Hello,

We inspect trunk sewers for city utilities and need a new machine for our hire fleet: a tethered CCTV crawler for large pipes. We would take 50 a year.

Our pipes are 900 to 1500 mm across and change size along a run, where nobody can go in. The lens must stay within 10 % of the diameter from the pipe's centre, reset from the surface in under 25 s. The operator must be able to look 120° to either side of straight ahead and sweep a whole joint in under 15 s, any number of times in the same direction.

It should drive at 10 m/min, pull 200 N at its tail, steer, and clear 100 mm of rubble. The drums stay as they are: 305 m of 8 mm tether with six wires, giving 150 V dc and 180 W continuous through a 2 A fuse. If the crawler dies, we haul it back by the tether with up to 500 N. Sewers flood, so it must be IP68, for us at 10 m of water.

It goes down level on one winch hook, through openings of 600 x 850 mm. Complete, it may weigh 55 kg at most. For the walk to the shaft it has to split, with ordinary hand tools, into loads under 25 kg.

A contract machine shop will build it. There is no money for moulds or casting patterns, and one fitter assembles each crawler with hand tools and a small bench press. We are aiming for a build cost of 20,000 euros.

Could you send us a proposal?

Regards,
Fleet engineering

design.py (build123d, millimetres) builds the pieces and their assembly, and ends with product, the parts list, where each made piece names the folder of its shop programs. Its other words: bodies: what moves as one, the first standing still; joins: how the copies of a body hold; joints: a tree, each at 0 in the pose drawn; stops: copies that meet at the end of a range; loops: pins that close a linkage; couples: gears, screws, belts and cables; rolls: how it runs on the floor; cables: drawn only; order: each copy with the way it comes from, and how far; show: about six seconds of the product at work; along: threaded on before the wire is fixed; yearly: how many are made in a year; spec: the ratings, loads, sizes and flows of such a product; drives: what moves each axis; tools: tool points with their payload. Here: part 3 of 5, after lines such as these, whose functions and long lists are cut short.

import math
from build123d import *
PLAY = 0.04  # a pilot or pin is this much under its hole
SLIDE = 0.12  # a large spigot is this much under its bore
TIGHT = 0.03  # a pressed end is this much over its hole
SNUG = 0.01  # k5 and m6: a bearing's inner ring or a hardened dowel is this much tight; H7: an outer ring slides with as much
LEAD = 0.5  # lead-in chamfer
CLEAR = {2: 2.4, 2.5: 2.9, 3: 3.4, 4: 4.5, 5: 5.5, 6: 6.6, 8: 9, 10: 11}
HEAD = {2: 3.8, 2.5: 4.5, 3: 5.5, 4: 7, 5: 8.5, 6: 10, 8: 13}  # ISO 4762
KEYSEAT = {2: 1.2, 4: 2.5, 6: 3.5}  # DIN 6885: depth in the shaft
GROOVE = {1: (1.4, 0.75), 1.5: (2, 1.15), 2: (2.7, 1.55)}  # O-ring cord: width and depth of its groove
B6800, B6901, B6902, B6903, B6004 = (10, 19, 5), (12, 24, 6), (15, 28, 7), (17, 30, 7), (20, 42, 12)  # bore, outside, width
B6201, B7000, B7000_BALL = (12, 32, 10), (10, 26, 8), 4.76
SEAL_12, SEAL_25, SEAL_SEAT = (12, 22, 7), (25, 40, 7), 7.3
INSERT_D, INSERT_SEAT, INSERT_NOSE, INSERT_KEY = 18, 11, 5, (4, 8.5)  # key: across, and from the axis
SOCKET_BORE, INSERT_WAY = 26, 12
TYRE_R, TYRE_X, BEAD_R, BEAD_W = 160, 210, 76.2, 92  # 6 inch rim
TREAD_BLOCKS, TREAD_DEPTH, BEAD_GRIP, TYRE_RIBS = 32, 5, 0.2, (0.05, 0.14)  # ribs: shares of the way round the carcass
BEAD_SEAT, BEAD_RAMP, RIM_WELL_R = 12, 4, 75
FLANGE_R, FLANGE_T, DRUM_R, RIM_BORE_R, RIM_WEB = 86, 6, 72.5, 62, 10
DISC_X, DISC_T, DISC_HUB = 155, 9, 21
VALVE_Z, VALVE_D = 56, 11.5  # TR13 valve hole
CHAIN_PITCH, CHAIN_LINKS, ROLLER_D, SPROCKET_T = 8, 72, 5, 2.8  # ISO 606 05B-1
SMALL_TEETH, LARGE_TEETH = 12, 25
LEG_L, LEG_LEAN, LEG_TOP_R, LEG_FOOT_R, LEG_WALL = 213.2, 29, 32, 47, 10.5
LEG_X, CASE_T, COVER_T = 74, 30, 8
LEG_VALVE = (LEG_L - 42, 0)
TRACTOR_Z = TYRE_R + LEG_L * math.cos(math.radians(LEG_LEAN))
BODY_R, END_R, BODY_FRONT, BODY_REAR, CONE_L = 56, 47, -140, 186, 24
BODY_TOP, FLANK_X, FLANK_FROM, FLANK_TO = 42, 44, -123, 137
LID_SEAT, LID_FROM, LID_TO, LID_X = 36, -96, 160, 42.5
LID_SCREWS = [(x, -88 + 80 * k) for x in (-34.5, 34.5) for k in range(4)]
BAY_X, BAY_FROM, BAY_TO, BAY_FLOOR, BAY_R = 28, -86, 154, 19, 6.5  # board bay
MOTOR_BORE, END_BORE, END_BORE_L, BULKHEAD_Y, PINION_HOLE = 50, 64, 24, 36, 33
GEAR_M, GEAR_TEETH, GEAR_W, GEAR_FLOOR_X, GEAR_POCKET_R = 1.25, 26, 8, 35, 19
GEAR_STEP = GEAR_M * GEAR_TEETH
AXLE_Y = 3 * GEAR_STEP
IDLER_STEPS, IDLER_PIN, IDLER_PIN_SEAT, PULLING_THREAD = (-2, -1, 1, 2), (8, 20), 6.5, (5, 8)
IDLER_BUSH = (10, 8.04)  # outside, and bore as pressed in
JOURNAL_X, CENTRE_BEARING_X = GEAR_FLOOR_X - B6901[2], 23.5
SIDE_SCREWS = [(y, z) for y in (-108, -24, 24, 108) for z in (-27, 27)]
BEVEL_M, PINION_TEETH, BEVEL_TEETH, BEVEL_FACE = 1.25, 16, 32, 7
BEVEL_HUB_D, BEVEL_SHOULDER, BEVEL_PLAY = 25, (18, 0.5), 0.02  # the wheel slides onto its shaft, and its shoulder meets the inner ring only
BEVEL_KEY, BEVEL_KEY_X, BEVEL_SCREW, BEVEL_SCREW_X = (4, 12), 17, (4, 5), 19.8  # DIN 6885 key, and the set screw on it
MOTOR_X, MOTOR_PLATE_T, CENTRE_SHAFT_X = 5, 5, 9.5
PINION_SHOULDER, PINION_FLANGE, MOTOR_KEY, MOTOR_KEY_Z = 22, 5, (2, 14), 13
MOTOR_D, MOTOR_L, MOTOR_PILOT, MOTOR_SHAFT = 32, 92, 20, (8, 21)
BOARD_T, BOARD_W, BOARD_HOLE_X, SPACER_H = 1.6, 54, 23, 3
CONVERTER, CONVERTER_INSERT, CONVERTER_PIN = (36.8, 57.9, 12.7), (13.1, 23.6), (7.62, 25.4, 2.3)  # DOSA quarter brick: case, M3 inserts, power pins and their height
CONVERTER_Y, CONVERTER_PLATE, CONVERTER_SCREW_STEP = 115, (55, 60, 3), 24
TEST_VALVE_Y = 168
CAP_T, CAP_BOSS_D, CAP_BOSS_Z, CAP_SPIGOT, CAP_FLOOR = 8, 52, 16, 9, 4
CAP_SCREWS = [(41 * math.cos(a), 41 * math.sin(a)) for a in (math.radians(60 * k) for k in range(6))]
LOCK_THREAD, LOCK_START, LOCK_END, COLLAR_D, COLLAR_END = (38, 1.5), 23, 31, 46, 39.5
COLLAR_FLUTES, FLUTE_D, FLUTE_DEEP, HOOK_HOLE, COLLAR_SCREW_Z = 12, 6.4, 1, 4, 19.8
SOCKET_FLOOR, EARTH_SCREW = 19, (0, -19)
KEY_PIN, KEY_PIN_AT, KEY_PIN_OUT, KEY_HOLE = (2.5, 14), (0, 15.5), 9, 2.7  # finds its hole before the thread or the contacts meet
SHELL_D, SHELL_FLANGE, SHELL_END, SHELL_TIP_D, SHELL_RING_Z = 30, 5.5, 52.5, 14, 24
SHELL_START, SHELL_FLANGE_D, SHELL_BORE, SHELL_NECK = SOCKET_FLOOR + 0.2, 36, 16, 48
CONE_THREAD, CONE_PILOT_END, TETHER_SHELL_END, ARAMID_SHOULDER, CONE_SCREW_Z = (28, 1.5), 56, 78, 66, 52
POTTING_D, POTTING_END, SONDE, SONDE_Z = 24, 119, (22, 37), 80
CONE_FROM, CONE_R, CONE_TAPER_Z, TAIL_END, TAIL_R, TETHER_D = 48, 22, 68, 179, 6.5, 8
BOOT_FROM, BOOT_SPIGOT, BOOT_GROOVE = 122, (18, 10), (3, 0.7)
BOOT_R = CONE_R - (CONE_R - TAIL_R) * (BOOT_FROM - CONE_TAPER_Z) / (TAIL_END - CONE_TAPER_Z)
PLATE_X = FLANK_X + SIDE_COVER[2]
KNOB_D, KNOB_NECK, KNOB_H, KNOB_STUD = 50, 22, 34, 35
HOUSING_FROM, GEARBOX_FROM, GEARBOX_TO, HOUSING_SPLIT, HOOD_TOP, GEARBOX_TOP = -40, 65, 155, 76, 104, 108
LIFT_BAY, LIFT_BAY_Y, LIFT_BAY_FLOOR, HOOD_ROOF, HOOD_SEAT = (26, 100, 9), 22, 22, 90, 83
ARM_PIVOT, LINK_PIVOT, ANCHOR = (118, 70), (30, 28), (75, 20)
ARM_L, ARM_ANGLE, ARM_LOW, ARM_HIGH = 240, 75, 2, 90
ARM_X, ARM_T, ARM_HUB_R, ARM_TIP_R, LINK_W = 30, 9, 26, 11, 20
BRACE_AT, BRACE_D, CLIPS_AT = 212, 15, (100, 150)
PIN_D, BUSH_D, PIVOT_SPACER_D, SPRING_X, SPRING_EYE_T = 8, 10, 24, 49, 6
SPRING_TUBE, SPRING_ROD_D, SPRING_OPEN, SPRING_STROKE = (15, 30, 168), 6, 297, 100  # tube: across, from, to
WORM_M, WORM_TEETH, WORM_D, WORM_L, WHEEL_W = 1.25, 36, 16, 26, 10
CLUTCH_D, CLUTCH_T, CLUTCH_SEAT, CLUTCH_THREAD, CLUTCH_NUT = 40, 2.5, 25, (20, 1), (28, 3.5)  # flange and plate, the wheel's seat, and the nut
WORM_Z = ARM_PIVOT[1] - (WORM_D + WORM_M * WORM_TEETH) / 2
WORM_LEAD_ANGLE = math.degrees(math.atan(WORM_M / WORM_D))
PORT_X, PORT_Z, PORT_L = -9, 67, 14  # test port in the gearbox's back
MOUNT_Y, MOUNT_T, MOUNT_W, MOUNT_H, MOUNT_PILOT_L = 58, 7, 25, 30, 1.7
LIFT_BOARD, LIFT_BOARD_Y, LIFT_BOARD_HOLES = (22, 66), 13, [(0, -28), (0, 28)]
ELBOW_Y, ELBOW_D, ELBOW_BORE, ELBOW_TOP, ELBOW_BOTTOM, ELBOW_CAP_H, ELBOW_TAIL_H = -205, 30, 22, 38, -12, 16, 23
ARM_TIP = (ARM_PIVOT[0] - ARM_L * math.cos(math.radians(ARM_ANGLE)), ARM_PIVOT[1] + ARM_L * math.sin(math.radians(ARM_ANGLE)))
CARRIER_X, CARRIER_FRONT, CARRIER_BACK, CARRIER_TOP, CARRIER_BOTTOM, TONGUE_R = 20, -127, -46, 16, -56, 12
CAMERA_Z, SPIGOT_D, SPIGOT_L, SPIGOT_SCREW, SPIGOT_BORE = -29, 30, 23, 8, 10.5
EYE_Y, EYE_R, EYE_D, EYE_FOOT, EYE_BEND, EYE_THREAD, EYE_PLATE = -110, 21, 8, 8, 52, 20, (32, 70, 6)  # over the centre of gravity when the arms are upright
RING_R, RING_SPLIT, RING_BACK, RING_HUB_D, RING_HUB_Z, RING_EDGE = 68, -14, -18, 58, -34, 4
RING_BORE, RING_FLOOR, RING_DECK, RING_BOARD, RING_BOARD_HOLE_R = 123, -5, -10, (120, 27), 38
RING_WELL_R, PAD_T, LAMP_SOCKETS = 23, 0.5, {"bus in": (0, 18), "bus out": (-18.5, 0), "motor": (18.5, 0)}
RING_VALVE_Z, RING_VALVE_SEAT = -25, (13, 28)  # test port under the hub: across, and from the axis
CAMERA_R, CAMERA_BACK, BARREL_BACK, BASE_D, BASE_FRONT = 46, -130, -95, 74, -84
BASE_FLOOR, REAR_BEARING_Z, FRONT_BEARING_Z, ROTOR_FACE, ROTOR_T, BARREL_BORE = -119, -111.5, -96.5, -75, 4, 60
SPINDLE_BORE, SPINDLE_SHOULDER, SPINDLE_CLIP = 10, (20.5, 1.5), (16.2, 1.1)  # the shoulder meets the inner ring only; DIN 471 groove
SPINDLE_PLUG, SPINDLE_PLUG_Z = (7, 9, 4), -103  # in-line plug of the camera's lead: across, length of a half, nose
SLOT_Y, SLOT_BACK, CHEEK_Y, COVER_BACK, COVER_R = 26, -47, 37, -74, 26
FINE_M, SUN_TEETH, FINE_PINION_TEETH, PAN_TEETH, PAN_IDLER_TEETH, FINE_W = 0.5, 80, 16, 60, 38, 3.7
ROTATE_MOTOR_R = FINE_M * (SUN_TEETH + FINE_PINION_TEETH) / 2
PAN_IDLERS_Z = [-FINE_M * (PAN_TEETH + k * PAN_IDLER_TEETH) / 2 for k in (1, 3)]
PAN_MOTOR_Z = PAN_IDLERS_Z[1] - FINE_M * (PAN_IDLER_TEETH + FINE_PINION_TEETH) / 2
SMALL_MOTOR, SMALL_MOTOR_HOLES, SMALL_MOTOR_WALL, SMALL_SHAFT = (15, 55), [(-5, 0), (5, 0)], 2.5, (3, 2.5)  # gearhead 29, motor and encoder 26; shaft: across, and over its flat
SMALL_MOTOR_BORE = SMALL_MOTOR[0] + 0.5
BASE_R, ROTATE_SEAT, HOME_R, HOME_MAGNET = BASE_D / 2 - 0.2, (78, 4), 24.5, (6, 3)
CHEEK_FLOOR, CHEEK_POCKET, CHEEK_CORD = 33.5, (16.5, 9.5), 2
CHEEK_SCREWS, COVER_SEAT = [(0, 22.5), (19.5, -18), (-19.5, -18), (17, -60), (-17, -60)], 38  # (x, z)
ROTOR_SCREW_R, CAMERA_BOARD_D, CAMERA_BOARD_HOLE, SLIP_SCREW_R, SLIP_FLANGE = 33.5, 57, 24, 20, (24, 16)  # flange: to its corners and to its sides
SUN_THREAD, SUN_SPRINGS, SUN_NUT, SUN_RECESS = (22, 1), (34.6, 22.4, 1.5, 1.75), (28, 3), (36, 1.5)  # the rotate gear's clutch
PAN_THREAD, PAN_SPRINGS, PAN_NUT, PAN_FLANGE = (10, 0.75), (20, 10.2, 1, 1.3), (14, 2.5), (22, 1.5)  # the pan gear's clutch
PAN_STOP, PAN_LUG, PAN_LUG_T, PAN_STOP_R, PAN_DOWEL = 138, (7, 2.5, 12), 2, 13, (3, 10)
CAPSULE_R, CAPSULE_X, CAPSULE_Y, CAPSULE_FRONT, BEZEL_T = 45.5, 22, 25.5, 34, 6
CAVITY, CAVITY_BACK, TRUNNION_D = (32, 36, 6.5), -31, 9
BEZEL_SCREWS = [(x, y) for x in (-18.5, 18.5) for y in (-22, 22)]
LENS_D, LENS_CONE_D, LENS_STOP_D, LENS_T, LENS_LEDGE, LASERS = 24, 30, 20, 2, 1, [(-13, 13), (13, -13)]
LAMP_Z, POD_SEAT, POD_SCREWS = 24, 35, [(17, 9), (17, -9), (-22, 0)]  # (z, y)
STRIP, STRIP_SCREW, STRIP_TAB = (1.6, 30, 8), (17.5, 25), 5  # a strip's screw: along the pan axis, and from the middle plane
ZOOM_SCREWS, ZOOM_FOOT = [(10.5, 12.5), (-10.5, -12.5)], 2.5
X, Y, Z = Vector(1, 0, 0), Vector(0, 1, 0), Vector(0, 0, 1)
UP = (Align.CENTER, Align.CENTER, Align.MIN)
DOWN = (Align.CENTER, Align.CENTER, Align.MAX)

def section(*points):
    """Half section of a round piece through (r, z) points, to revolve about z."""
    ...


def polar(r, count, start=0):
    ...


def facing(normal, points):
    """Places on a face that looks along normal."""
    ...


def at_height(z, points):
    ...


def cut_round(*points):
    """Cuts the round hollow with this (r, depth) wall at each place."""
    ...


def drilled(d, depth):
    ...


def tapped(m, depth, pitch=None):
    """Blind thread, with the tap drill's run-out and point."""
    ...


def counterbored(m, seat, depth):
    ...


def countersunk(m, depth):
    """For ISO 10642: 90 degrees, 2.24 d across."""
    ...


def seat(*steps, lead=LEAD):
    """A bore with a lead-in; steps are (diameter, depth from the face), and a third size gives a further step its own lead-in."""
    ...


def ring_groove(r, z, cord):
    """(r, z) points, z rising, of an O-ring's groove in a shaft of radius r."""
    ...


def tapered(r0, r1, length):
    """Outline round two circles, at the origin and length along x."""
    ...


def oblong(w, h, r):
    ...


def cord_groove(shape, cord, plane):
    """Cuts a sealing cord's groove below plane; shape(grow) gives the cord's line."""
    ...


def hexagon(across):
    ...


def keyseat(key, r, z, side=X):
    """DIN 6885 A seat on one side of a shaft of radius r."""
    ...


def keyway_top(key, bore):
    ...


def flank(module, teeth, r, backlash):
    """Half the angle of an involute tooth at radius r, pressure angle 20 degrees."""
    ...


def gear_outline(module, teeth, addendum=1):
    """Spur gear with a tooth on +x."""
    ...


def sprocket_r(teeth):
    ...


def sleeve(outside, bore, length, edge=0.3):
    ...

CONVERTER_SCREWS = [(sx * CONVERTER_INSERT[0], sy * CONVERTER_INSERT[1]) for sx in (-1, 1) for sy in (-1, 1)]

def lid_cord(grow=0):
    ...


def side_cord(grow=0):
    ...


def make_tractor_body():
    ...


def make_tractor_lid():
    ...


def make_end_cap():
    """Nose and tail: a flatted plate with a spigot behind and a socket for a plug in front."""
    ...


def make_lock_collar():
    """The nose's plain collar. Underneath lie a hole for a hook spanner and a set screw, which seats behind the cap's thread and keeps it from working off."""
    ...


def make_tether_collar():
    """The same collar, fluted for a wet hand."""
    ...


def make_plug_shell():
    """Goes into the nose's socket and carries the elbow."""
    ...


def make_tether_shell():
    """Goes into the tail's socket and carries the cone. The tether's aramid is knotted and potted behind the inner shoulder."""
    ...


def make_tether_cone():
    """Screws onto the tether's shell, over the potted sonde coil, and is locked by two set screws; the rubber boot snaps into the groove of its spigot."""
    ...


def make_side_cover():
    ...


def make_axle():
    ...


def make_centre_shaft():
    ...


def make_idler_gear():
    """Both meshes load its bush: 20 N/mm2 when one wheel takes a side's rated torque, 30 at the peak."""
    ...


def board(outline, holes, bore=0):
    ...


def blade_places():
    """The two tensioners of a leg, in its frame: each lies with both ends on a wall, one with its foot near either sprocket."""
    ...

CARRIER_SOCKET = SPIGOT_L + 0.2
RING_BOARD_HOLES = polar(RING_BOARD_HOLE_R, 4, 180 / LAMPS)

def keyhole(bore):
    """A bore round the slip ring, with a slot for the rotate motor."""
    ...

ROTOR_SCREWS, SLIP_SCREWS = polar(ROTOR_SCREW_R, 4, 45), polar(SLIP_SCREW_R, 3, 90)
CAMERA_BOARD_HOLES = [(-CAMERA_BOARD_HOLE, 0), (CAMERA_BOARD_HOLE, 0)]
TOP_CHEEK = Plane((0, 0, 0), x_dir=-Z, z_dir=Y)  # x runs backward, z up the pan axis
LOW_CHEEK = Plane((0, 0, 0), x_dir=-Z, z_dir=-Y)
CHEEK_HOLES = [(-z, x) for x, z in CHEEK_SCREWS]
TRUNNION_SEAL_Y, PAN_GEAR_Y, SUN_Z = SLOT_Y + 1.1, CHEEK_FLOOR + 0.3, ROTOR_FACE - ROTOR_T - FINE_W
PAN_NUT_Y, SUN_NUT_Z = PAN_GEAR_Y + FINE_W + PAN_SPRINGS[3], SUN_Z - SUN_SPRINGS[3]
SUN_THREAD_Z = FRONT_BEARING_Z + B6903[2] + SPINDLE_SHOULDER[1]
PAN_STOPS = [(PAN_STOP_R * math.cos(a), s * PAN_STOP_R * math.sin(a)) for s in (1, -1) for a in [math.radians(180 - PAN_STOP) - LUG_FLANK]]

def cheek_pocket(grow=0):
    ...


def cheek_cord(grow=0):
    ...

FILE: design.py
def make_rotor_hub():
    """Closes the barrel; its hollow spindle runs in the base. Disc springs press the greased rotate gear against its flange; the nut is set on a torque gauge
    so that it slips at 1.3 N m, which is 0.26 at the gearhead, and then stands 2 clear of the bearing."""
    r, flange, seat_r, back, end = (B6903[0] + SNUG) / 2, (BASE_D - PLAY) / 2, (SUN_THREAD[0] - PLAY) / 2, ROTOR_FACE - ROTOR_T, REAR_BEARING_Z - 3.3
    bore, groove, clip, collar, shoulder = SPINDLE_BORE / 2, SPINDLE_CLIP[0] / 2, REAR_BEARING_Z - SPINDLE_CLIP[1], SPINDLE_SHOULDER[0] / 2, FRONT_BEARING_Z + B6903[2]
    with BuildPart() as hub:
        revolve(section((bore, end), (r - LEAD, end), (r, end + LEAD), (r, clip), (groove, clip), (groove, REAR_BEARING_Z), (r, REAR_BEARING_Z), (r, shoulder), (collar, shoulder),
                        (collar, SUN_THREAD_Z - (seat_r - collar)), (seat_r, SUN_THREAD_Z), (seat_r, back), (flange, back), (flange, ROTOR_FACE - LEAD), (flange - LEAD, ROTOR_FACE),
                        (2 * bore, ROTOR_FACE), (bore, ROTOR_FACE - bore)), Axis.Z)
        with Locations(*at_height(ROTOR_FACE, ROTOR_SCREWS)):
            drilled(CLEAR[2.5], ROTOR_T)
        with Locations(*at_height(ROTOR_FACE, CAMERA_BOARD_HOLES)):
            drilled(3, ROTOR_T)
    return hub.part


def flatted(play=0):
    """Section of a small motor's shaft, with its flat on +x."""
    across, flat = SMALL_SHAFT
    return Face(Wire.make_circle((across + play) / 2)) & Pos(flat - across * 1.5 + play / 2, 0) * Face.make_rect(2 * across, 2 * across)


def fine_gear(teeth, bore):
    with BuildPart() as gear:
        extrude(gear_outline(FINE_M, teeth), FINE_W, dir=Z)
        extrude(bore, FINE_W, dir=Z, mode=Mode.SUBTRACT)
    return gear.part


def make_rotate_gear():
    return fine_gear(SUN_TEETH, Face(Wire.make_circle(SUN_THREAD[0] / 2)))


def make_pan_gear():
    """Sits over the trunnion's flange."""
    with BuildPart() as gear:
        add(fine_gear(PAN_TEETH, Face(Wire.make_circle(PAN_THREAD[0] / 2))))
        Cylinder(PAN_FLANGE[0] / 2 + 0.25, PAN_FLANGE[1], align=UP, mode=Mode.SUBTRACT)
    return gear.part


def make_camera_pinion():
    return fine_gear(FINE_PINION_TEETH, flatted(PLAY))


def make_pan_idler():
    return fine_gear(PAN_IDLER_TEETH, Face(Wire.make_circle(3.1 / 2)))


def make_camera_board():
    return board(Face(Wire.make_circle(CAMERA_BOARD_D / 2)), CAMERA_BOARD_HOLES, 8)


def fork_blank():
    """A ball-nosed barrel, bored from behind."""
    with BuildPart() as blank:
        with BuildSketch(Plane.XZ):
            with BuildLine():
                Polyline((0, CAMERA_R), (0, BARREL_BACK), (CAMERA_R - 3, BARREL_BACK), (CAMERA_R, BARREL_BACK + 3), (CAMERA_R, 0))
                RadiusArc((CAMERA_R, 0), (0, CAMERA_R), -CAMERA_R)
            make_face()
        revolve(axis=Axis.Z)
        with facing(-Z, [(0, 0, BARREL_BACK)]):
            seat(ROTATE_SEAT, (BASE_D, ROTOR_FACE - BARREL_BACK), (BARREL_BORE, SLOT_BACK - 3 - BARREL_BACK))
    return blank.part


def make_camera_fork():
    with BuildPart() as fork:
        add(fork_blank())
        with Locations((0, 0, SLOT_BACK)):
            Box(3 * CAMERA_R, 2 * SLOT_Y, 3 * CAMERA_R, align=UP, mode=Mode.SUBTRACT)
        for cheek in (TOP_CHEEK, LOW_CHEEK):
            with Locations(cheek.location * Pos(-COVER_BACK, 0, CHEEK_Y)):
                Box(3 * CAMERA_R, 2 * CAMERA_R, CAMERA_R, align=(Align.MAX, Align.CENTER, Align.MIN), mode=Mode.SUBTRACT)
            extrude(cheek.offset(CHEEK_FLOOR) * cheek_pocket(), CAMERA_R, dir=cheek.z_dir, mode=Mode.SUBTRACT)
            with Locations(cheek.offset(CHEEK_FLOOR).location):
                seat((B6800[1] + SNUG, B6800[2]), (15, B6800[2] + 0.2), (B6800[0] + 0.2, CHEEK_FLOOR - SLOT_Y, 0.3), lead=0.3)
            with Locations(*[cheek.location * Pos(x, y, CHEEK_Y) for x, y in CHEEK_HOLES]):
                tapped(2, 4.7)
        with facing(Y, [(0, CHEEK_FLOOR, z) for z in PAN_IDLERS_Z]):
            seat((3, 6), lead=0.3)
        with Locations(*[LOW_CHEEK.location * Pos(x, y, CHEEK_FLOOR) for x, y in PAN_STOPS]):
            seat((PAN_DOWEL[0], 6), lead=0.3)
        with facing(-Y, [(0, -CHEEK_FLOOR, PAN_MOTOR_Z)]):
            roof = 2 * CHEEK_FLOOR - SMALL_MOTOR_WALL
            cut_round((SMALL_MOTOR_BORE / 2, 0), (SMALL_MOTOR_BORE / 2, roof), (2.5, roof), (2.5, 2 * CHEEK_FLOOR))
        with facing(Y, [(x, CHEEK_FLOOR, PAN_MOTOR_Z) for x, _ in SMALL_MOTOR_HOLES]):
            countersunk(2, SMALL_MOTOR_WALL)
        with facing(-Z, at_height(ROTOR_FACE, ROTOR_SCREWS)):
            tapped(2.5, 5)
    return fork.part

def make_cheek_cover():
    """Completes the barrel and ball over a cheek; x runs backward from the pan axis, z = 0 is the camera's axis."""
    long = -COVER_BACK - 0.2
    with BuildPart() as cover:
        with BuildSketch() as half:
            with BuildLine():
                Polyline((0, CAMERA_R), (long, CAMERA_R), (long, 0), (-CAMERA_R, 0))
                RadiusArc((-CAMERA_R, 0), (0, CAMERA_R), CAMERA_R)
            make_face()
        revolve(axis=Axis.X)
        extrude(Pos(0, 0, CHEEK_Y) * tapered(COVER_R, COVER_R, 2 * long), CAMERA_R, dir=Z, mode=Mode.INTERSECT)
        extrude(Pos(0, 0, CHEEK_Y) * cheek_pocket(), 1.2, dir=Z, mode=Mode.SUBTRACT)
        extrude(Pos(0, 0, CHEEK_Y) * tapered(4, 4, -PAN_MOTOR_Z), 6.5, dir=Z, mode=Mode.SUBTRACT)  # wire channel
        with Locations((0, 0, CHEEK_Y)):
            Cylinder(PAN_SPRINGS[0] / 2 + 0.5, PAN_NUT_Y + PAN_NUT[1] + 0.5 - CHEEK_Y, align=UP, mode=Mode.SUBTRACT)  # room for the clutch
        cord_groove(cheek_cord, 1, Plane((0, 0, CHEEK_Y), x_dir=X, z_dir=-Z))
        with Locations(*at_height(CAMERA_R, CHEEK_HOLES)):
            counterbored(2, CAMERA_R - COVER_SEAT, CAMERA_R - CHEEK_Y)
    return cover.part


def trunnion(head):
    """(r, z) points of a trunnion from its pressed end up to its head; z is the distance from the camera's axis."""
    r, end = (B6800[0] + SNUG) / 2, (TRUNNION_D + TIGHT) / 2
    return [(end - 0.3, CAVITY[1] / 2 + 0.5), (end, CAVITY[1] / 2 + 0.8), (end, CAPSULE_Y), (r, CAPSULE_Y), *ring_groove(r, TRUNNION_SEAL_Y, 1), (r, CHEEK_FLOOR), (head, CHEEK_FLOOR)]


def make_pan_trunnion():
    """Disc springs press the greased pan gear against its flange; the nut is set on a torque gauge so that it slips at 0.9 N m, which is 0.24 at the gearhead. Its thread also takes a puller."""
    flange, face, r, end = PAN_FLANGE[0] / 2, PAN_GEAR_Y + PAN_FLANGE[1], (PAN_THREAD[0] - PLAY) / 2, PAN_NUT_Y + PAN_NUT[1]
    with BuildPart() as shaft:
        revolve(section((0, CAVITY[1] / 2 + 0.5), *trunnion(6), (6, PAN_GEAR_Y), (flange, PAN_GEAR_Y), (flange, face), (r, face), (r, end - 0.3), (r - 0.3, end), (0, end)), Axis.Z)
    return shaft.part


WIRE_TRUNNION_END = PAN_GEAR_Y + PAN_LUG_T + 2.5


def make_wire_trunnion():
    """Its lug points forward, and stops the pan before the leads wind up."""
    with BuildPart() as shaft:
        extrude(Pos(0, 0, PAN_GEAR_Y) * Rot(0, 0, 180) * tapered(*PAN_LUG), PAN_LUG_T, dir=Z)
        revolve(section((0, CAVITY[1] / 2 + 0.5), *trunnion(6), (6, WIRE_TRUNNION_END), (0, WIRE_TRUNNION_END)), Axis.Z)
        with Locations((0, 0, WIRE_TRUNNION_END)):
            seat((5, WIRE_TRUNNION_END), lead=2)
    return shaft.part


def capsule_cord(grow=0):
    wide, high, r = CAVITY
    return oblong(wide + 2 * (2 + grow), high + 2 * (2 + grow), r + 2 + grow)


def make_capsule():
    with BuildPart() as capsule:
        with Locations((0, 0, CAPSULE_FRONT)):
            Box(2 * CAPSULE_X, 2 * CAPSULE_Y, 2 * CAPSULE_R, align=DOWN)
        Cylinder(CAPSULE_R, 2 * CAPSULE_Y, rotation=(90, 0, 0), mode=Mode.INTERSECT)
        extrude(Pos(0, 0, CAVITY_BACK) * oblong(*CAVITY), 2 * CAPSULE_R, dir=Z, mode=Mode.SUBTRACT)
        cord_groove(capsule_cord, 1, Plane.XY.offset(CAPSULE_FRONT))
        with Locations(*at_height(CAPSULE_FRONT, BEZEL_SCREWS)):
            tapped(2, 5.5)
        with facing(Y, [(0, CAPSULE_Y, 0)]):
            drilled(TRUNNION_D, 2 * CAPSULE_Y)
        wall = CAPSULE_X - CAVITY[0] / 2
        for s in (1, -1):
            with facing(X * s, [(s * CAPSULE_X, y, z) for z, y in POD_SCREWS]):
                tapped(2, 3.7)
            with facing(X * s, [(s * CAPSULE_X, 0, LAMP_Z + 1.5)]):
                drilled(2.5, wall)  # the lamp's wires
        with Locations(*at_height(CAVITY_BACK, ZOOM_SCREWS)):
            tapped(3, 6.5)
    return capsule.part


def make_bezel():
    """The camera's face: a conical recess round the window, which the water presses onto its ledge, and two laser ports."""
    with BuildPart() as bezel:
        extrude(oblong(2 * CAPSULE_X, 2 * CAPSULE_Y, 2), BEZEL_T, dir=Z)
        with Locations((0, 0, BEZEL_T)):
            seat((LENS_D, BEZEL_T - LENS_LEDGE), (LENS_STOP_D, BEZEL_T), lead=(LENS_CONE_D - LENS_D) / 2)
        with Locations(*at_height(BEZEL_T, LASERS)):
            drilled(4, BEZEL_T)
        with Locations(*at_height(BEZEL_T, BEZEL_SCREWS)):
            countersunk(2, BEZEL_T)
    return bezel.part


def side_dome(start, end):
    """The capsule's ball beyond its side, between two distances ahead of the pan axis; x runs forward, z sideways."""
    with BuildPart() as dome:
        Sphere(CAPSULE_R)
        with Locations(((start + end) / 2, 0, CAPSULE_X)):
            Box(end - start, 2 * CAPSULE_Y, CAPSULE_R, align=UP, mode=Mode.INTERSECT)
    return dome.part


def make_lamp_pod():
    with BuildPart() as pod:
        add(side_dome(-CAPSULE_R, LAMP_Z))
        with Locations(*at_height(CAPSULE_R, POD_SCREWS)):
            counterbored(2, CAPSULE_R - POD_SEAT, CAPSULE_R - CAPSULE_X)
        with facing(X, [(LAMP_Z, *STRIP_SCREW)]):
            tapped(2, 5.2)
    return pod.part


def make_lamp_lens():
    with BuildPart() as lens:
        add(side_dome(LAMP_Z, CAPSULE_R))
        with Locations((LAMP_Z, 0, CAPSULE_X)):
            Box(3, STRIP[1] + 1, STRIP[2] + 1, align=(Align.MIN, Align.CENTER, Align.MIN), mode=Mode.SUBTRACT)
        with Locations((LAMP_Z, STRIP_SCREW[0], CAPSULE_X)):
            Box(4, STRIP_TAB + 1, STRIP_TAB + 0.8, align=(Align.MIN, Align.CENTER, Align.MIN), mode=Mode.SUBTRACT)
    return lens.part


# ==== Bought parts
def socket(across, top, depth):
    extrude(Pos(0, 0, top) * hexagon(across), depth, dir=-Z, mode=Mode.SUBTRACT)


def shank(m, long):
    return [(0, -long), (0.38 * m, -long), (m / 2, 0.12 * m - long)]


def cap_screw(m, long):
    with BuildPart() as screw:
        revolve(section(*shank(m, long), (m / 2, 0), (HEAD[m] / 2, 0), (HEAD[m] / 2, 0.9 * m), (HEAD[m] / 2 - 0.09 * m, m), (0, m)), Axis.Z)
        socket({2: 1.5, 2.5: 2, 3: 2.5, 4: 3, 5: 4, 6: 5, 8: 6}[m], m, 0.55 * m)
    return screw.part


def flat_screw(m, long):
    with BuildPart() as screw:
        revolve(section(*shank(m, long), (m / 2, -0.62 * m), (1.12 * m, 0), (0, 0)), Axis.Z)
        socket({2: 1.3, 3: 2, 4: 2.5, 5: 3}[m], 0, 0.44 * m)
    return screw.part


def button_screw(m, long):
    with BuildPart() as screw:
        revolve(section(*shank(m, long), (m / 2, 0), (0.95 * m, 0), (0.95 * m, 0.08 * m), (0.75 * m, 0.36 * m), (0.42 * m, 0.55 * m), (0, 0.55 * m)), Axis.Z)
        socket(2, 0.55 * m, 0.35 * m)
    return screw.part


def set_screw(m, long):
    with BuildPart() as screw:
        revolve(section(*shank(m, long), (m / 2, 0), (0, 0)), Axis.Z)
        socket(m / 2, 0, 0.39 * long)
    return screw.part


def eye_nut(high):
    with BuildPart() as nut:
        extrude(hexagon(13), high, dir=Z)
        Cylinder(EYE_D / 2, high, align=UP, mode=Mode.SUBTRACT)
    return nut.part


def dowel(d, long):
    return sleeve(d, 0, long, 0.1 * d)


def idler_pin():
    with BuildPart() as pin:
        add(dowel(IDLER_PIN[0] + SNUG, IDLER_PIN[1]))
        with Locations((0, 0, IDLER_PIN[1])):
            tapped(*PULLING_THREAD)
    return pin.part


def inner_ring(size):
    bore, outside, width = size
    return sleeve(bore + 0.318 * (outside - bore), bore, width, 0.1)


def outer_ring(size):
    bore, outside, width = size
    return sleeve(outside, bore + 0.318 * (outside - bore) + 0.6, width)


def angular_inner(size, ball):
    bore, outside, width = size
    with BuildPart() as ring:
        add(inner_ring(size))
        with Locations((0, 0, width / 2)):
            Torus((bore + outside) / 4, ball / 2)
    return ring.part


def angular_outer(size, ball):
    """The high shoulder, which takes the thrust, lies toward +z."""
    bore, outside, width = size
    pitch = (bore + outside) / 2
    with BuildPart() as ring:
        add(sleeve(outside, pitch + 0.6 * ball, width))
        Cylinder((pitch + 0.9 * ball) / 2, width / 2, align=UP, mode=Mode.SUBTRACT)
        with Locations((0, 0, width / 2)):
            Torus(pitch / 2, ball / 2 + SNUG, mode=Mode.SUBTRACT)
    return ring.part


def lip_seal(size):
    """With a dust lip; the low-pressure side lies on z = 0."""
    r, out, w = size[0] / 2, size[1] / 2, size[2]
    with BuildPart() as seal:
        revolve(section((out - 0.3, 0), (out, 0.7), (out, w - 0.7), (out - 0.3, w), (out - 1.3, w), (out - 1.3, 2), (r + 2, 2), (r + 2.4, w - 1.5), (r + 1.6, w - 0.4), (r, w - 2), (r + 1.4, 1.6), (r, 0.7), (r, 0.3), (r + 2.5, 0)), Axis.Z)
    return seal.part


def rotate_seal():
    """Its heel lies on z = 0; its lip, pressed by a spring, opens toward the water at -z."""
    r, out, w = BASE_R - 0.15, ROTATE_SEAT[0] / 2 + 0.15, ROTATE_SEAT[1] - 0.8
    return turned((r + 0.3, 0), (r + 0.3, -1.5), (r, 0.4 - w), (r, -w), (r + 0.5, -w), (r + 0.75, -1), (out - 0.6, -1), (out - 0.6, -w), (out, -w), (out, -0.3), (out - 0.3, 0))


def o_ring(shaft, cord):
    """As it lies in its groove in a shaft."""
    with BuildPart() as ring:
        Torus(shaft / 2 - GROOVE[cord][1] + cord / 2, cord / 2)
    return ring.part


def sealing_cord(shape, cord):
    """As it lies in its groove below z = 0."""
    path = Pos(0, 0, cord / 2 - GROOVE[cord][1]) * shape().outer_wire()
    with BuildPart() as ring:
        sweep(Plane(path @ 0, z_dir=path % 0) * Face(Wire.make_circle(cord / 2)), path)
    return ring.part


def circlip(groove, thick, lug, back):
    with BuildPart() as clip:
        with BuildSketch():
            with Locations((0, 0.2 * back)):
                Circle(groove / 2 + 0.8 * back)
            Rectangle(2 * lug, groove / 2 + lug - 0.6, align=(Align.CENTER, Align.MAX))
            Circle(groove / 2, mode=Mode.SUBTRACT)
            Rectangle(0.6 * lug, groove + lug, align=(Align.CENTER, Align.MAX), mode=Mode.SUBTRACT)
        extrude(amount=thick)
    return clip.part


def parallel_key(key):
    """Stands on the floor of its seat, x outward."""
    with BuildPart() as part:
        with BuildSketch(Plane.YZ):
            SlotOverall(key[1], key[0], rotation=90)
        extrude(amount=key[0])
    return part.part


def flanged_bush():
    with BuildPart() as bush:
        revolve(section((PIN_D / 2 + 0.02, -1), (7.5, -1), (7.5, 0), (BUSH_D / 2, 0), (BUSH_D / 2, ARM_T - 0.8), (BUSH_D / 2 - 0.3, ARM_T), (PIN_D / 2 + 0.02, ARM_T)), Axis.Z)
    return bush.part


def bevel_gear(teeth, mate, hub_d, back, bore):
    """Straight bevel gear with its apex at the origin and a tooth on +x."""
    cone = math.atan(teeth / mate)
    pitch, virtual = BEVEL_M * teeth / 2, teeth / math.cos(cone)
    toe = 1 - BEVEL_FACE * math.sin(cone) / pitch
    heel = lambda rise: (pitch + rise * math.cos(cone), pitch / math.tan(cone) - rise * math.sin(cone))
    r = BEVEL_M * virtual / 2
    side = [(rise, (r + rise) * flank(BEVEL_M, virtual, r + rise, 0.16)) for rise in (BEVEL_M * k for k in (-1.6, -0.5, 0, 0.5, 0.95))]
    outline = [Vector(heel(rise)[0], s * half, heel(rise)[1]) for s, rows in ((1, side), (-1, side[::-1])) for rise, half in rows]
    root = heel(-1.3 * BEVEL_M)
    with BuildPart() as gear:
        revolve(section((bore / 2, root[1] * (toe - 0.005)), (root[0] * (toe - 0.005), root[1] * (toe - 0.005)), (root[0] * 1.005, root[1] * 1.005), (root[0] - 0.6, root[1] + 1), (hub_d / 2, root[1] + 1), (hub_d / 2, back), (bore / 2, back)), Axis.Z)
        with PolarLocations(0, teeth):
            add(Solid.make_loft([Wire.make_polygon([p * f for p in outline]) for f in (toe, 1)], ruled=True))
    return gear.part


def bevel_wheel():
    """A key takes its torque and the bearing's inner ring its thrust; a set screw on the key keeps it against that ring."""
    back, bore, (shoulder_d, shoulder_h) = CENTRE_BEARING_X - MOTOR_X, B6201[0], BEVEL_SHOULDER
    with BuildPart() as gear:
        add(bevel_gear(BEVEL_TEETH, PINION_TEETH, BEVEL_HUB_D, back - shoulder_h, bore))
        with Locations((0, 0, back)):
            Cylinder(shoulder_d / 2, shoulder_h, align=DOWN)
            seat((bore, back))
            Box(BEVEL_KEY[0], keyway_top(BEVEL_KEY, bore), back, align=(Align.CENTER, Align.MIN, Align.MAX), mode=Mode.SUBTRACT)
        with facing(Y, [(0, BEVEL_HUB_D / 2, BEVEL_SCREW_X - MOTOR_X)]):
            drilled(BEVEL_SCREW[0], BEVEL_HUB_D / 2)
    return gear.part


def bevel_pinion():
    """Its shank runs in two bearings, and takes the motor's keyed shaft."""
    back, deep, bore = BULKHEAD_Y + PINION_FLANGE, MOTOR_SHAFT[1] - MOTOR_PLATE_T + 1, MOTOR_SHAFT[0] + 0.1
    with BuildPart() as gear:
        add(bevel_gear(PINION_TEETH, BEVEL_TEETH, B6902[0] + SNUG, back, 0))
        with Locations((0, 0, PINION_SHOULDER)):
            Cylinder(B6902[0] / 2 + 1, 1, align=DOWN)
        with Locations((0, 0, back)):
            seat((bore, deep))
            Box(keyway_top(MOTOR_KEY, bore), MOTOR_KEY[0], deep, align=(Align.MIN, Align.CENTER, Align.MAX), mode=Mode.SUBTRACT)
    return gear.part


def worm_wheel():
    """Right-handed, with a tooth on +x at its middle."""
    twist = math.degrees(WHEEL_W * math.tan(math.radians(WORM_LEAD_ANGLE)) / (WORM_M * WORM_TEETH / 2))
    teeth = Pos(0, 0, -WHEEL_W / 2) * Rot(0, 0, -twist / 2) * gear_outline(WORM_M, WORM_TEETH, 1.5)
    with BuildPart() as wheel:
        add(Solid.extrude_linear_with_rotation(teeth, (0, 0, -WHEEL_W / 2), (0, 0, WHEEL_W), twist))
        Torus(ARM_PIVOT[1] - WORM_Z, WORM_D / 2 - WORM_M, mode=Mode.SUBTRACT)
        Cylinder(CLUTCH_SEAT / 2, WHEEL_W, mode=Mode.SUBTRACT)
    return wheel.part


def disc_springs(outside, bore, thick, high):
    """One disc or a nested stack, as its nut has pressed it; the outer edge stands on z = 0."""
    return turned((outside / 2, 0), (outside / 2, thick), (bore / 2, high), (bore / 2, high - thick))


def slotted_nut(bore, outside, high):
    with BuildPart() as nut:
        add(sleeve(outside, bore, high))
        with PolarLocations(outside / 2, 4):
            Box(outside / 8, outside / 7, high, align=UP, mode=Mode.SUBTRACT)
    return nut.part


def spring_pin(d, long):
    """At its free size, 0.3 over its hole."""
    with BuildPart() as pin:
        add(sleeve(d + 0.3, 0.6 * d + 0.3, long, 0.1 * d))
        with Locations((d / 2, 0)):
            Box(d, 0.12 * d, long, align=UP, mode=Mode.SUBTRACT)
    return pin.part


def gear_motor(size, gearbox, pilot, holes, m, shaft_d):
    """Case of a gear motor with its encoder: the face lies on z = 0, the shaft points to +z."""
    r, long = size[0] / 2, size[1]
    with BuildPart() as case:
        revolve(section((0, -long), (r - 2, -long), (r - 1.5, 0.1 * long - long), (r - 0.5, 0.1 * long - long), (r - 0.5, -gearbox), (r, -gearbox), (r, -0.4), (r - 0.4, 0),
                        (pilot / 2 - 0.02, 0), (pilot / 2 - 0.02, 1.5), (shaft_d / 2 + 0.05, 1.5), (shaft_d / 2 + 0.05, -2), (shaft_d / 2 + 1.05, -2), (shaft_d / 2 + 1.05, -5), (0, -5)), Axis.Z)
        with Locations(*holes):
            drilled(m, 2 * m)
    return case.part


def motor_shaft(d, long, key=None, flats=None):
    with BuildPart() as shaft:
        revolve(section((0, -4.9), (d / 2 + 1, -4.9), (d / 2 + 1, -2.1), (d / 2, -2.1), (d / 2, long - 0.2), (d / 2 - 0.2, long), (0, long)), Axis.Z)
        if key:
            keyseat(key, d / 2, MOTOR_KEY_Z)
        if flats:
            with Locations((0, (flats + d) / 2, long), (0, -(flats + d) / 2, long)):
                Box(d, d, 6, align=DOWN, mode=Mode.SUBTRACT)
    return shaft.part


def small_motor_shaft():
    with BuildPart() as shaft:
        Cylinder(SMALL_SHAFT[0] / 2, 7.5, align=UP)
        extrude(flatted(), 11.9, dir=Z)
    return shaft.part


def chain():
    """The closed loop as it lies on both sprockets, with a roller at each end of the leg's middle line."""
    r0, r1 = sprocket_r(SMALL_TEETH), sprocket_r(LARGE_TEETH)
    taper = math.degrees(math.asin((r1 - r0) / LEG_L))
    top, foot = SMALL_TEETH * (90 - taper) / 360, LARGE_TEETH * (90 + taper) / 360  # pitches round each sprocket, on one side
    run = CHAIN_LINKS / 2 - top - foot
    a, b = Vector(0, r0).rotate(Axis.Z, taper), Vector(0, r1).rotate(Axis.Z, taper) + X * LEG_L
    half = [Vector(-r0, 0).rotate(Axis.Z, -k * 360 / SMALL_TEETH) if k <= top else a + (b - a) * ((k - top) / run) if k < top + run
            else Vector(r1, 0).rotate(Axis.Z, (CHAIN_LINKS / 2 - k) * 360 / LARGE_TEETH) + X * LEG_L for k in range(CHAIN_LINKS // 2 + 1)]
    pins = half + [Vector(p.X, -p.Y) for p in half[-2:0:-1]]
    links = [Location((p + q) / 2, (0, 0, math.degrees(math.atan2(q.Y - p.Y, q.X - p.X)))) for p, q in zip(pins, pins[1:] + pins[:1])]
    with BuildPart() as loop:
        with Locations(*pins):
            Cylinder(ROLLER_D / 2, 6)
        for places, z, thick in ((links[::2], 1.5, 0.9), (links[1::2], 2.5, 1)):
            with BuildSketch(Plane.XY.offset(z), Plane.XY.offset(-z - thick)):
                with Locations(*places):
                    SlotCenterToCenter(CHAIN_PITCH, 7.1)
            extrude(amount=thick)
    return loop.part


def tyre():
    """Knobby tyre with its tube inside, five rows of blocks, two ribs round each wall and the moulding hairs; its middle lies on z = 0."""
    half, crown = BEAD_W / 2, TYRE_R - TREAD_DEPTH
    wall = [(FLANGE_R + 0.5, half), (98, 53.5), (116, 56), (137, 49), (150, 29), (crown, 0)]
    carcass = Edge.make_spline([(r, 0, z) for r, z in wall + [(r, -z) for r, z in wall[-2::-1]]])
    out = lambda t, by: carcass @ t + (carcass % t).cross(Y) * by
    pitch, features = 360 / TREAD_BLOCKS, []
    patch = lambda a, b, low, high: Face(Wire([Edge.make_three_point_arc(out(a, high), out((a + b) / 2, high), out(b, high)), Edge.make_line(out(b, high), out(b, low)), Edge.make_line(out(b, low), out(a, low)), Edge.make_line(out(a, low), out(a, high))]))
    for a, b, stagger, high in ((0.452, 0.548, 0, 0), (0.352, 0.428, 0.5, 0), (0.572, 0.648, 0.5, 0), (0.235, 0.32, 0, 1.5), (0.68, 0.765, 0, 1.5)):
        top = TREAD_DEPTH - high
        block = Solid.revolve(patch(a, b, -2, top), 0.76 * pitch, Axis.Z)
        if not high:
            block = block.cut(Rot(0, 0, 0.18 * pitch) * Solid.revolve(patch(a + 0.02, b - 0.02, top - 1.5, top + 1), 0.4 * pitch, Axis.Z))
        features.append(Rot(0, 0, (stagger - 0.38) * pitch) * block)
    for t, foot, turn in ((0.29, 3, 0), (0.71, 3, 0), (0.19, 0, 0.5), (0.81, 0, 0.5), (0.361, 4.5, 0.5), (0.639, 4.5, 0.5)):
        features.append(Rot(0, 0, turn * pitch) * Solid.make_box(1, 1, 7 - foot / 2, Plane(out(t, foot - 0.8) - Y * 0.5, x_dir=Y, z_dir=out(t, 1) - out(t, 0))))
    with BuildPart() as rubber:
        with BuildSketch(Plane.XZ):
            with BuildLine():
                Spline(*wall, *[(r, -z) for r, z in wall[-2::-1]])
                Polyline((FLANGE_R + 0.5, -half), (BEAD_R - BEAD_GRIP, -half), (BEAD_R - BEAD_GRIP, half), wall[0])
            make_face()
            with Locations(*[(rib.X, s * rib.Z) for t in TYRE_RIBS for rib in [out(t, -0.7)] for s in (1, -1)]):
                Circle(1.5)
            with Locations(((BEAD_R + crown) / 2 - 2, 0)):
                Ellipse((crown - BEAD_R) / 2 - 5, 49, mode=Mode.SUBTRACT)  # the air
        revolve(axis=Axis.Z)
        with PolarLocations(0, TREAD_BLOCKS, 1):
            add(features)
    return rubber.part


def turned(*points):
    with BuildPart() as part:
        revolve(section(*points), Axis.Z)
    return part.part


def sonde_coil():
    return sleeve(SONDE[0], TETHER_D, SONDE[1], 0.1)


def tether_potting():
    """Cast round the tether from the insert's back to beyond the sonde coil, whose winding and joints it encloses."""
    bore, start, r, neck, slug = TETHER_D / 2, SHELL_START + INSERT_SEAT + 0.1, SHELL_BORE / 2 - 0.02, INSERT_WAY / 2 - 0.02, POTTING_D / 2 - 0.05
    coil, coil_end = SONDE[0] / 2 + 0.02, SONDE_Z + SONDE[1]
    return turned((bore, start), (r, start), (r, ARAMID_SHOULDER), (neck, ARAMID_SHOULDER), (neck, TETHER_SHELL_END), (slug, TETHER_SHELL_END), (slug, POTTING_END - 0.2), (bore, POTTING_END - 0.2),
                  (bore, coil_end), (coil, coil_end), (coil, SONDE_Z), (bore, SONDE_Z))


def tether_boot():
    socket, floor, barb = BOOT_SPIGOT[0] / 2, BOOT_FROM + BOOT_SPIGOT[1], BOOT_FROM + BOOT_GROOVE[0] - 0.05
    lip = socket - BOOT_GROOVE[1]
    return turned((lip, BOOT_FROM), (BOOT_R, BOOT_FROM), (TAIL_R, TAIL_END), (TETHER_D / 2 + 1, TAIL_END), (TETHER_D / 2, TAIL_END - 4), (TETHER_D / 2, floor), (socket, floor), (socket, barb), (lip, barb))


def tyre_valve():
    wall = RIM_WELL_R - DRUM_R
    return turned((0, 0.2), (VALVE_D / 2, 0.2), (VALVE_D / 2, wall + 0.2), (7, wall + 0.4), (4, 20), (4.8, 20), (4.8, 31), (0, 31))


def test_valve():
    return turned((0, -8), (4, -8), (4, 0), (6, 0), (6, 3), (5, 4), (0, 4))


def cable_gland():
    with BuildPart() as gland:
        revolve(section((2, -6), (6, -6), (6, 5.6), (6.7, 5.6), (6.7, 15), (4.5, 19), (2, 19)), Axis.Z)
        for z, high in ((0, 4.6), (5.6, 6.6)):
            extrude(Pos(0, 0, z) * Face(hexagon(14).outer_wire(), [Wire.make_circle(4)]), high, dir=Z)
    return gland.part


def clamp_knob():
    r = KNOB_D / 2
    with BuildPart() as knob:
        revolve(section(*shank(10, KNOB_STUD), (5, 0), (KNOB_NECK / 2, 0), (KNOB_NECK / 2, KNOB_H - 13), (r - 2, KNOB_H - 12), (r, KNOB_H - 10), (r, KNOB_H - 2), (r - 2, KNOB_H), (0, KNOB_H)), Axis.Z)
        with PolarLocations(r + 3.5, 12):
            Cylinder(5, 2 * KNOB_H, mode=Mode.SUBTRACT)
    return knob.part


def contact_insert(male):
    """Twelve-way insert with a key on +x; its back lies on z = 0. The nose with the sockets enters the seat of the pins."""
    body, contacts = INSERT_SEAT - INSERT_NOSE * male, polar(5.5, 9) + polar(2.2, 3)
    with BuildPart() as insert:
        Cylinder((INSERT_D - PLAY) / 2, body, align=UP)
        with Locations((INSERT_KEY[1], 0)):
            Cylinder(INSERT_KEY[0] / 2 - 0.05, body, align=UP)
        if male:
            with Locations(*at_height(body, contacts)):
                Cylinder(0.5, INSERT_NOSE - 0.2, align=UP)
        else:
            Cylinder(INSERT_D / 2 - 0.2, body + INSERT_NOSE, align=UP)
            with Locations(*at_height(body + INSERT_NOSE, contacts)):
                seat((1.1, INSERT_NOSE), lead=0.4)
    return insert.part


def thermal_pad():
    with BuildPart() as pad:
        Cylinder(RING_BOARD[0] / 2, PAD_T, align=UP)
        extrude(keyhole(2 * RING_WELL_R), PAD_T, dir=Z, mode=Mode.SUBTRACT)
        with Locations(*at_height(PAD_T, RING_BOARD_HOLES)):
            drilled(CLEAR[3], PAD_T)
    return pad.part


def earth_tag():
    with BuildPart() as tag:
        extrude(Rot(0, 0, 90) * tapered(3, 1.5, 9), 0.8, dir=Z)
        Cylinder(1.6, 0.8, align=UP, mode=Mode.SUBTRACT)
    return tag.part


def converter():
    """Its base plate lies on z = 0; the input pins are at +y, the output pins at -y."""
    x, y, high = CONVERTER_PIN
    with BuildPart() as brick:
        extrude(oblong(*CONVERTER[:2], 1.5), CONVERTER[2], dir=Z)
        with Locations(*[(sx * x, sy * y, CONVERTER[2]) for sx in (-1, 1) for sy in (-1, 1)]):
            Cylinder(0.75, high, align=UP)
        with facing(-Z, at_height(0, CONVERTER_SCREWS)):
            drilled(3, 6)
    return brick.part


def spring_eye(reach):
    with BuildPart() as eye:
        extrude(Pos(0, 0, -SPRING_EYE_T / 2) * tapered(7, 4, 14), SPRING_EYE_T, dir=Z)
        with facing(X, [(14, 0, 0)]):
            Cylinder(3.9, reach - 14, align=UP)
        Cylinder(PIN_D / 2 + 0.05, SPRING_EYE_T, mode=Mode.SUBTRACT)
    return eye.part


def gas_spring_tube():
    """Along x from its eye, whose pin is z."""
    d, start, end = SPRING_TUBE
    with BuildPart() as tube:
        revolve(Rot(0, 90, 0) * section((0, start), (d / 2 - 2, start), (d / 2, start + 2), (d / 2, end - 1), (d / 2 - 1, end), (SPRING_ROD_D / 2 + 0.05, end), (SPRING_ROD_D / 2 + 0.05, start + 4), (0, start + 4)), Axis.X)
        add(spring_eye(start + 1))
    return tube.part


def gas_spring_rod():
    with BuildPart() as rod:
        with facing(X, [(20, 0, 0)]):
            Cylinder(SPRING_ROD_D / 2, SPRING_OPEN - SPRING_STROKE - SPRING_TUBE[1] - 26, align=UP)
        add(spring_eye(24))
    return rod.part


def cable_clip():
    """Screwed down on z = 0; the cable runs along x, 8 to its side."""
    with BuildPart() as clip:
        with BuildSketch(Plane.YZ):
            with Locations((2, 0.8)):
                Rectangle(12, 1.6)
            with Locations((8, 3.6)):
                Circle(3.6)
                Circle(2.6, mode=Mode.SUBTRACT)
        extrude(amount=4, both=True)
        Cylinder(CLEAR[3] / 2, 4, mode=Mode.SUBTRACT)
    return clip.part


def block(*size):
    with BuildPart() as part:
        Box(*size, align=UP)
    return part.part


def led_strip():
    """Two emitters, one above the other, that look along +x, and a tab for the screw."""
    thick = STRIP[0]
    with BuildPart() as strip:
        Box(*STRIP, align=(Align.MIN, Align.CENTER, Align.MIN))
        Box(thick, STRIP_SCREW[0] + STRIP_TAB / 2, STRIP_TAB, align=Align.MIN)
        with Locations((thick, -7.5, 0.5), (thick, 7.5, 0.5)):
            Box(0.9, 12, 7, align=(Align.MIN, Align.CENTER, Align.MIN))
        with facing(X, [(thick, STRIP_SCREW[0], STRIP_TAB / 2)]):
            drilled(CLEAR[2], thick)
    return strip.part


def slip_ring_stator():
    """The flange's face lies on z = 0, the body behind it."""
    with BuildPart() as stator:
        revolve(section((0, -27), (11, -27), (11, -2.5), (SLIP_FLANGE[0], -2.5), (SLIP_FLANGE[0], 0), (3.95, 0), (3.95, -6), (0, -6)), Axis.Z)
        extrude(Face(Wire.make_polygon(polar(2 * SLIP_FLANGE[1], 3, 90))), 27, dir=-Z, mode=Mode.INTERSECT)
        with Locations(*SLIP_SCREWS):
            drilled(CLEAR[3], 2.5)
    return stator.part


def inline_plug(male):
    """The halves meet on z = 0: the pins lie sunk in the one above, the sockets' nose stands on the one below."""
    d, long, nose = SPINDLE_PLUG
    r, core = d / 2, d / 2 - 1
    if male:
        return turned((core + 0.02, 0), (r, 0), (r, long - 2), (r - 2, long), (0, long), (0, nose + 0.1), (core + 0.02, nose + 0.1))
    return turned((0, -long), (r - 2, -long), (r, 2 - long), (r, 0), (core, 0), (core, nose - 0.3), (core - 0.3, nose), (0, nose))


def zoom_block():
    """In the camera's frame; its foot lies on the back of the capsule's cavity."""
    wide, high, r = CAVITY
    with BuildPart() as zoom:
        extrude(Pos(0, 0, CAVITY_BACK) * oblong(wide - 0.6, high - 0.6, r), ZOOM_FOOT, dir=Z)
        extrude(Pos(0, 0, CAVITY_BACK) * oblong(wide - 2, 19, 2), 23, dir=Z)
        revolve(section((0, -9), (9, -9), (9, 8), (12, 10), (12, CAPSULE_FRONT - 0.5), (10, CAPSULE_FRONT - 0.5), (9, CAPSULE_FRONT - 2.5), (0, CAPSULE_FRONT - 1)), Axis.Z)
        with Locations(*at_height(CAVITY_BACK + ZOOM_FOOT, ZOOM_SCREWS)):
            drilled(CLEAR[3], ZOOM_FOOT)
    return zoom.part


# ==== Places
def frame(origin, normal, x_dir=X):
    return Location(Plane(origin, x_dir=x_dir, z_dir=normal))


def on(frames, z=0, points=((0, 0),), flip=False):
    """The places at these points and this height in each of the frames; flipped ones look down."""
    return [f * Pos(x, y, z) * Rot(180 * flip, 0, 0) for f in (frames if isinstance(frames, list) else [frames]) for x, y in points]


def copies(piece, places):
    return [place * piece for place in places]


def half_tooth(teeth):
    return Rot(0, 0, 180 / teeth)


TRACTOR = Pos(0, 0, TRACTOR_Z)
SIDES = [TRACTOR, TRACTOR * Rot(0, 0, 180)]  # left, right
FLANKS = [side * Plane.YZ.location for side in SIDES]  # z outward
ENDS = [TRACTOR * frame((0, BODY_FRONT, 0), -Y), TRACTOR * frame((0, BODY_REAR, 0), Y, -X)]  # nose, tail
AXLE_PLACES, IDLER_PLACES = [(-AXLE_Y, 0), (AXLE_Y, 0)], [(k * GEAR_STEP, 0) for k in IDLER_STEPS]
SHAFT_PLACES = AXLE_PLACES + [(0, 0)]
AXLES = [f * Pos(end * AXLE_Y, 0) * Rot(0, 0, end * 360 / GEAR_TEETH - 90) for f in FLANKS for end in (-1, 1)]  # left front, left rear, right rear, right front
IDLERS = [f * Pos(k * GEAR_STEP, 0, GEAR_FLOOR_X + 0.5) * Rot(0, 0, k % 2 * 180 / GEAR_TEETH) for f in FLANKS for k in IDLER_STEPS]
BEVEL_KEYS = [side * frame((BEVEL_KEY_X, 0, B6201[0] / 2 - KEYSEAT[BEVEL_KEY[0]]), X, Z) for side in SIDES]
PINION_HOUSINGS = [side * frame((0, -BULKHEAD_Y, 0), -Y) for side in SIDES]
MOTOR_PLATES = on(PINION_HOUSINGS, PINION_FLANGE)
MOTOR_FACE = BULKHEAD_Y + PINION_FLANGE + MOTOR_PLATE_T
PINIONS = [side * frame((MOTOR_X, 0, 0), -Y) * half_tooth(PINION_TEETH) for side in SIDES]
DRIVE_SHAFTS = on(PINIONS, MOTOR_FACE, flip=True)
BOARD_Z, CAP_SEAT_Z, SHELL_SEAT_Z = BAY_FLOOR + SPACER_H, SOCKET_FLOOR - INSERT_SEAT, SHELL_START + INSERT_SEAT
CONVERTER_SEAT = TRACTOR * Pos(0, CONVERTER_Y, BAY_FLOOR)
LEGS = [f * Pos(end * AXLE_Y, 0, LEG_X) * Rot(0, 0, end * LEG_LEAN - 90) for f in FLANKS for end in (-1, 1)]
SPROCKETS = [leg * Rot(0, 0, -end * 180 / SMALL_TEETH) for leg, end in zip(LEGS, (-1, 1, -1, 1))]
BLADES = [leg * place for leg in LEGS for place in blade_places()]

HUBS = on(LEGS, -LEG_X, [(LEG_L, 0)])  # z is the distance from the middle plane
RIMS = on(HUBS, DISC_X + DISC_T)

LIFT = TRACTOR * Pos(0, 0, BODY_TOP)
LIFT_SIDE = LIFT * Plane.YZ.location
ARMS, LINKS = [[LIFT_SIDE * Pos(*pivot) * Rot(0, 0, 180 - ARM_ANGLE) * Rot(turn, 0, 0) for turn in (0, 180)] for pivot in (ARM_PIVOT, LINK_PIVOT)]
TIP = [(ARM_L, 0)]
POSTS = [LIFT_SIDE * Pos(*ANCHOR) * Rot(0, turn, 0) for turn in (0, 180)]
SPRING_WAY = (Vector(0, *ARM_TIP) - Vector(0, *ANCHOR)).normalized()
SPRINGS = [LIFT * frame((s * SPRING_X, *ANCHOR), X, SPRING_WAY) for s in (1, -1)]
WORM = LIFT * frame((0, ARM_PIVOT[0], WORM_Z), Y, -Z)
MOUNT, WORM_CAP = [LIFT * frame((0, y, WORM_Z), Y, -X) for y in (MOUNT_Y, GEARBOX_TO)]
GEAR_COVER = LIFT_SIDE * Pos(*ARM_PIVOT)
HOOD_INSIDE = LIFT * Pos(0, LIFT_BOARD_Y, HOOD_ROOF) * Rot(0, 180, 0)
CLIPS = on(ARMS[0], ARM_X, [(x, 0) for x in CLIPS_AT], flip=True)
CARRIER = LIFT * Pos(0, *ARM_TIP)
EYE = CARRIER * Pos(0, EYE_Y, CARRIER_TOP) * Rot(0, 0, 90)  # across the carrier
EYE_LEGS = [(0, -EYE_R), (0, EYE_R)]
STUD_RING, ELBOW_RING = 7.8, ELBOW_BORE + 1.6  # the shafts that their O-rings would fit

RING = CARRIER * frame((0, CARRIER_FRONT + RING_HUB_Z, CAMERA_Z), -Y)
CARRIER_SEAT_Z, SPIGOT_SEAT_Z = RING_HUB_Z - CARRIER_SOCKET - INSERT_SEAT, RING_HUB_Z - SPIGOT_L + INSERT_SEAT
CAMERA = RING * Pos(0, 0, -CAMERA_BACK)
CHEEKS = [CAMERA * cheek.location for cheek in (TOP_CHEEK, LOW_CHEEK)]
SMALL_MOTORS = [CAMERA * Pos(0, -ROTATE_MOTOR_R, BASE_FRONT - SMALL_MOTOR_WALL), CHEEKS[0] * Pos(-PAN_MOTOR_Z, 0, CHEEK_FLOOR - SMALL_MOTOR_WALL) * Rot(0, 0, 90)]  # rotate, pan
PAN_IDLERS = on(CHEEKS[0], CHEEK_FLOOR, [(-z, 0) for z in PAN_IDLERS_Z])
PODS = [CAMERA * frame((0, 0, 0), X * s, Z) for s in (1, -1)]
TEST_VALVES = [TRACTOR * frame((0, TEST_VALVE_Y, -BODY_TOP), -Z), LIFT * frame((PORT_X, GEARBOX_TO, PORT_Z), Y), *on(LEGS, CASE_T + COVER_T, [LEG_VALVE]),
               RING * frame((0, -RING_VALVE_SEAT[1], RING_VALVE_Z), -Y)]  # tractor, lift, legs, head

if __name__ == "__main__":
    spacer, clip_8 = sleeve(6, 3.2, SPACER_H, 0.1), circlip(7.6, 0.8, 3.2, 1.5)
    inner_12, outer_12, seal_12, pinion = inner_ring(B6901), outer_ring(B6901), lip_seal(SEAL_12), make_camera_pinion()
    cheek_cover = make_cheek_cover()
    assembly = Compound(children=[
        TRACTOR * make_tractor_body(),  # Tractor body-1
        TRACTOR * Pos(0, 0, LID_SEAT) * make_tractor_lid(),  # Tractor lid-1
        TRACTOR * Pos(0, 0, LID_SEAT) * Rot(0, 180, 0) * sealing_cord(lid_cord, 1.5),  # Lid cord-1
        *copies(flat_screw(4, 12), on(TRACTOR, BODY_TOP, LID_SCREWS)),  # Lid screw
        *copies(make_end_cap(), ENDS),  # End cap
        *copies(o_ring(END_BORE - SLIDE, 2), on(ENDS, -CAP_SPIGOT / 2)),  # End cap O-ring
        *copies(cap_screw(4, 10), on(ENDS, CAP_T - 4.5, CAP_SCREWS)),  # End cap screw
        ENDS[1] * Pos(*EARTH_SCREW, CAP_FLOOR - 0.8) * earth_tag(),  # Earth tag-1
        ENDS[1] * Pos(*EARTH_SCREW, CAP_FLOOR - 1.2) * sleeve(6, 3.2, 0.4, 0.1),  # Earth washer-1
        ENDS[1] * Pos(*EARTH_SCREW, CAP_FLOOR - 1.2) * Rot(180, 0, 0) * button_screw(3, 6),  # Earth screw-1
        *copies(contact_insert(False), on(ENDS[0], CAP_SEAT_Z) + on(ENDS[1], SHELL_SEAT_Z, flip=True) + on(RING, CARRIER_SEAT_Z)),  # Socket insert
        *copies(contact_insert(True), on(ENDS[0], SHELL_SEAT_Z, flip=True) + on(ENDS[1], CAP_SEAT_Z) + on(RING, SPIGOT_SEAT_Z, flip=True)),  # Plug insert
        ENDS[0] * make_plug_shell(),  # Plug shell-1
        ENDS[1] * make_tether_shell(),  # Tether shell-1
        *copies(dowel(*KEY_PIN), on(ENDS, LOCK_END - KEY_PIN_OUT, [KEY_PIN_AT])),  # Plug key
        *copies(o_ring(SOCKET_BORE, 1.5), on(ENDS, SHELL_RING_Z)),  # Plug O-ring
        ENDS[0] * make_lock_collar(),  # Lock collar-1
        ENDS[1] * make_tether_collar(),  # Tether collar-1
        *copies(set_screw(4, 5), [end * frame((0, 1.2 - LOCK_THREAD[0] / 2 - 5, COLLAR_SCREW_Z), -Y) for end in ENDS]),  # Collar screw
        ENDS[1] * make_tether_cone(),  # Tether cone-1
        ENDS[1] * tether_boot(),  # Tether boot-1
        ENDS[1] * Pos(0, 0, SONDE_Z) * sonde_coil(),  # Sonde coil-1
        ENDS[1] * tether_potting(),  # Tether potting-1
        *copies(set_screw(3, 6), [ENDS[1] * frame((s * (SHELL_D / 2 + 6), 0, CONE_SCREW_Z), X * s, Y) for s in (1, -1)]),  # Cone screw
        *copies(make_side_cover(), on(FLANKS, FLANK_X)),  # Side cover
        *copies(sealing_cord(side_cord, 1.5), on(FLANKS, FLANK_X, flip=True)),  # Side cord
        *copies(cap_screw(4, 12), on(FLANKS, PLATE_X - 4.5, SIDE_SCREWS)),  # Side cover screw
        *copies(outer_12, on(FLANKS, JOURNAL_X, AXLE_PLACES)),  # Body bearing outer
        *copies(inner_12, on(FLANKS, JOURNAL_X, AXLE_PLACES)),  # Body bearing inner
        *copies(outer_ring(B6201), on(FLANKS, CENTRE_BEARING_X)),  # Centre bearing outer
        *copies(inner_ring(B6201), on(FLANKS, CENTRE_BEARING_X)),  # Centre bearing inner
        *copies(outer_12, on(FLANKS, FLANK_X, SHAFT_PLACES)),  # Cover bearing outer
        *copies(inner_12, on(FLANKS, FLANK_X, SHAFT_PLACES)),  # Cover bearing inner
        *copies(seal_12, on(AXLES, FLANK_X + B6901[2] + SEAL_SEAT - SEAL_12[2])),  # Axle seal
        *copies(make_axle(), on(AXLES, JOURNAL_X)),  # Axle
        *copies(make_centre_shaft(), on(FLANKS, JOURNAL_X)),  # Centre shaft
        *copies(make_idler_gear(), IDLERS),  # Idler gear
        *copies(sleeve(*IDLER_BUSH, GEAR_W), IDLERS),  # Idler bush
        *copies(idler_pin(), on(FLANKS, GEAR_FLOOR_X - IDLER_PIN_SEAT, IDLER_PLACES)),  # Idler pin
        *copies(bevel_wheel(), on(FLANKS, MOTOR_X)),  # Bevel wheel
        *copies(parallel_key(BEVEL_KEY), BEVEL_KEYS),  # Bevel wheel key
